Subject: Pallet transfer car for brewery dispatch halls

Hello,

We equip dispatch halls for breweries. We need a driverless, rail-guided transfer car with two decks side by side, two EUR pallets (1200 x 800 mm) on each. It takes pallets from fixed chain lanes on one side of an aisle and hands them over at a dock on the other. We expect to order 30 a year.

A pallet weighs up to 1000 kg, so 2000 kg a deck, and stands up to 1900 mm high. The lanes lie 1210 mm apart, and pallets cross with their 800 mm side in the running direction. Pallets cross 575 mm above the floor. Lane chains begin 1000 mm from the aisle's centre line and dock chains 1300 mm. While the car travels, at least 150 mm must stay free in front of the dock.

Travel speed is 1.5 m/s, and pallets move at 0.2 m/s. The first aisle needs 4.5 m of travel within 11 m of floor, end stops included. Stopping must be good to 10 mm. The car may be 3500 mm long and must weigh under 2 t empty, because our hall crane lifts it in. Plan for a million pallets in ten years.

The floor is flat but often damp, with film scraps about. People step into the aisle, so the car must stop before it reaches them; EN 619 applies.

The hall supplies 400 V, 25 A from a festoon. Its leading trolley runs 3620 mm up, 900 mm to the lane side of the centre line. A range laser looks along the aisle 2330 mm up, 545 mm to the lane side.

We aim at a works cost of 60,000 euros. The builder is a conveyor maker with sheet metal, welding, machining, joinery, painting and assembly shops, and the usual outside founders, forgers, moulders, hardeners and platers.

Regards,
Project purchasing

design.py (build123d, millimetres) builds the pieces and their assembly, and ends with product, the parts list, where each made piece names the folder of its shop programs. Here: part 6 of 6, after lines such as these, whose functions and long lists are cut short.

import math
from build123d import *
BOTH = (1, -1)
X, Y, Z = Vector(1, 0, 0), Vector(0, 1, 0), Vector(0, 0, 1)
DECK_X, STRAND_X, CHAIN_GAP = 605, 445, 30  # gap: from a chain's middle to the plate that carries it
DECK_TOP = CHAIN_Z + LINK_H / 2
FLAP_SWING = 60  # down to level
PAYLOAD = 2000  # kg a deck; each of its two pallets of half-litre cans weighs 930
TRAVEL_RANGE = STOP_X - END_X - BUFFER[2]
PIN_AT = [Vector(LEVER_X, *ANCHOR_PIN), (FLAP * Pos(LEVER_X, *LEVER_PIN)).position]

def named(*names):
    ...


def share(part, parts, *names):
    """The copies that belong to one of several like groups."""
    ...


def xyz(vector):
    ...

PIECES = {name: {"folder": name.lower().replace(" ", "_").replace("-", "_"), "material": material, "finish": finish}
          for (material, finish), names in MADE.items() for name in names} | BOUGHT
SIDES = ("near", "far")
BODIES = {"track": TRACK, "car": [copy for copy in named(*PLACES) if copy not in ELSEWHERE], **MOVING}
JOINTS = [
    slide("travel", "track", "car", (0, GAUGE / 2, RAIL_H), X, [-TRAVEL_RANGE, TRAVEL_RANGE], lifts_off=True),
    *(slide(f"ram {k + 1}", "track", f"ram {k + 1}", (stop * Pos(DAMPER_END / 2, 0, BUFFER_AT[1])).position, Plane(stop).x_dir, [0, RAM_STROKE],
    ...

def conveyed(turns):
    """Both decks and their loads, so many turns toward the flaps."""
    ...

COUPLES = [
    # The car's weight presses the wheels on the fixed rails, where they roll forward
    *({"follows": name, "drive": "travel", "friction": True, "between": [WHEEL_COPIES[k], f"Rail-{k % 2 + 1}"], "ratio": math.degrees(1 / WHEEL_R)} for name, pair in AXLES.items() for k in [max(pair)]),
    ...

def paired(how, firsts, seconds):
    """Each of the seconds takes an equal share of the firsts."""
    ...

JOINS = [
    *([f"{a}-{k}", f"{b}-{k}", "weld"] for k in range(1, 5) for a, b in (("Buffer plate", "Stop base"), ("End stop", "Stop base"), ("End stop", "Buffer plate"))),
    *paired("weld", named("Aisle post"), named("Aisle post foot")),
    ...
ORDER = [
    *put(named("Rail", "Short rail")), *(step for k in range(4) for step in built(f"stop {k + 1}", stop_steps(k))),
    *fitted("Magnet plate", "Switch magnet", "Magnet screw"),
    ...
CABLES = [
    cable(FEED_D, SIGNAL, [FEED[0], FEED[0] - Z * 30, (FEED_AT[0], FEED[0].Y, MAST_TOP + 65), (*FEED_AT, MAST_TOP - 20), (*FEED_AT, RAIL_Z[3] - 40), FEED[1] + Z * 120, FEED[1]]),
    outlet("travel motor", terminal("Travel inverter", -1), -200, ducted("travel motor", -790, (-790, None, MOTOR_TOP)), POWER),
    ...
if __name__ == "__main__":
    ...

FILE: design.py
    product = {
        "name": "Rail-guided pallet transfer car",
        "yearly": 30,
        "pieces": PIECES,
        "bodies": BODIES,
        "joins": JOINS + paired("rests", named("Tray stack"), named("Pallet")),
        "joints": JOINTS,
        "stops": [*({"joint": "travel", "at": s * TRAVEL_RANGE, "between": [f"Buffer-{a}", f"Stop buffer ram-{b}"]} for s, a, b in ((1, 1, 4), (1, 2, 3), (-1, 3, 1), (-1, 4, 2))),
                  *({"joint": "flaps", "at": FLAP_SWING, "between": list(pair)} for pair in zip(named("Flap cheek"), named("Stop screw")))],
        "loops": [{"between": ["actuator rod", "flaps"], "at": xyz(PIN_AT[1]), "axis": xyz(X)}],
        "couples": COUPLES,
        "drives": [{"joint": "travel", "by": share(0, 2, "Travel motor", "Travel motor output"), "rated": 2 * 1400, "peak": 2 * 2500, "speed": 1500, "brake": True},  # with its twin on the near axle, on the same inverter
                   *({"joint": f"{side} drive shaft", "by": share(d, 2, "Deck motor", "Deck motor output"), "rated": 480, "peak": 720, "speed": 168, "brake": True} for d, side in enumerate(SIDES)),
                   {"joint": "flaps", "by": named("Flap actuator", "Flap actuator rod"), "rated": 210, "peak": 235, "speed": 15, "brake": True}],
        "tools": [{"on": f"Carry strip-{2 * d + 1}", "at": [s * DECK_X, 0, round(DECK_TOP, 1)], "payload_kg": PAYLOAD} for d, s in enumerate(BOTH)],
        "carries": [{"on": share(d, 2, "Right strand", "Left strand"), "newtons": round(9.81 * PAYLOAD)} for d in range(2)],
        "cables": CABLES,
        "order": ORDER,
        "show": [{"move": {"travel": 2 * DECK_X}, "seconds": 1.1},
                 {"move": conveyed(-0.5), "seconds": 0.6},  # at a lane, with the flaps up
                 {"move": conveyed(0), "seconds": 0.6},
                 {"move": {"travel": -DECK_X}, "seconds": 1.3},
                 {"move": {"flaps": FLAP_SWING}, "seconds": 0.7},  # at the dock
                 {"move": conveyed(1), "seconds": 1},
                 {"move": conveyed(0), "seconds": 1},
                 {"move": {"flaps": 0}, "seconds": 0.7}],
        "tolerances": {"together": [["Corner plate", "Wheel box lid"], *([plate, "Flange bearing"] for plate in ("Right strand", "Left strand", "Flap cheek", "Head pedestal"))]},
        "stands": False,
        "mounted": named("Rail", "Short rail", "Stop base", "Magnet plate", "Aisle post foot"),  # their floor anchors belong to the hall
        "spec": {"grams": 1870000, "volts": 400, "watts": 8000,  # grams: an estimate, 1570 kg for the empty car and 300 kg for its track and end stops
                 "loads": [{"joint": "flaps", "newton_metres": 3200}]}}  # half a pallet on the tip of each lowered flap
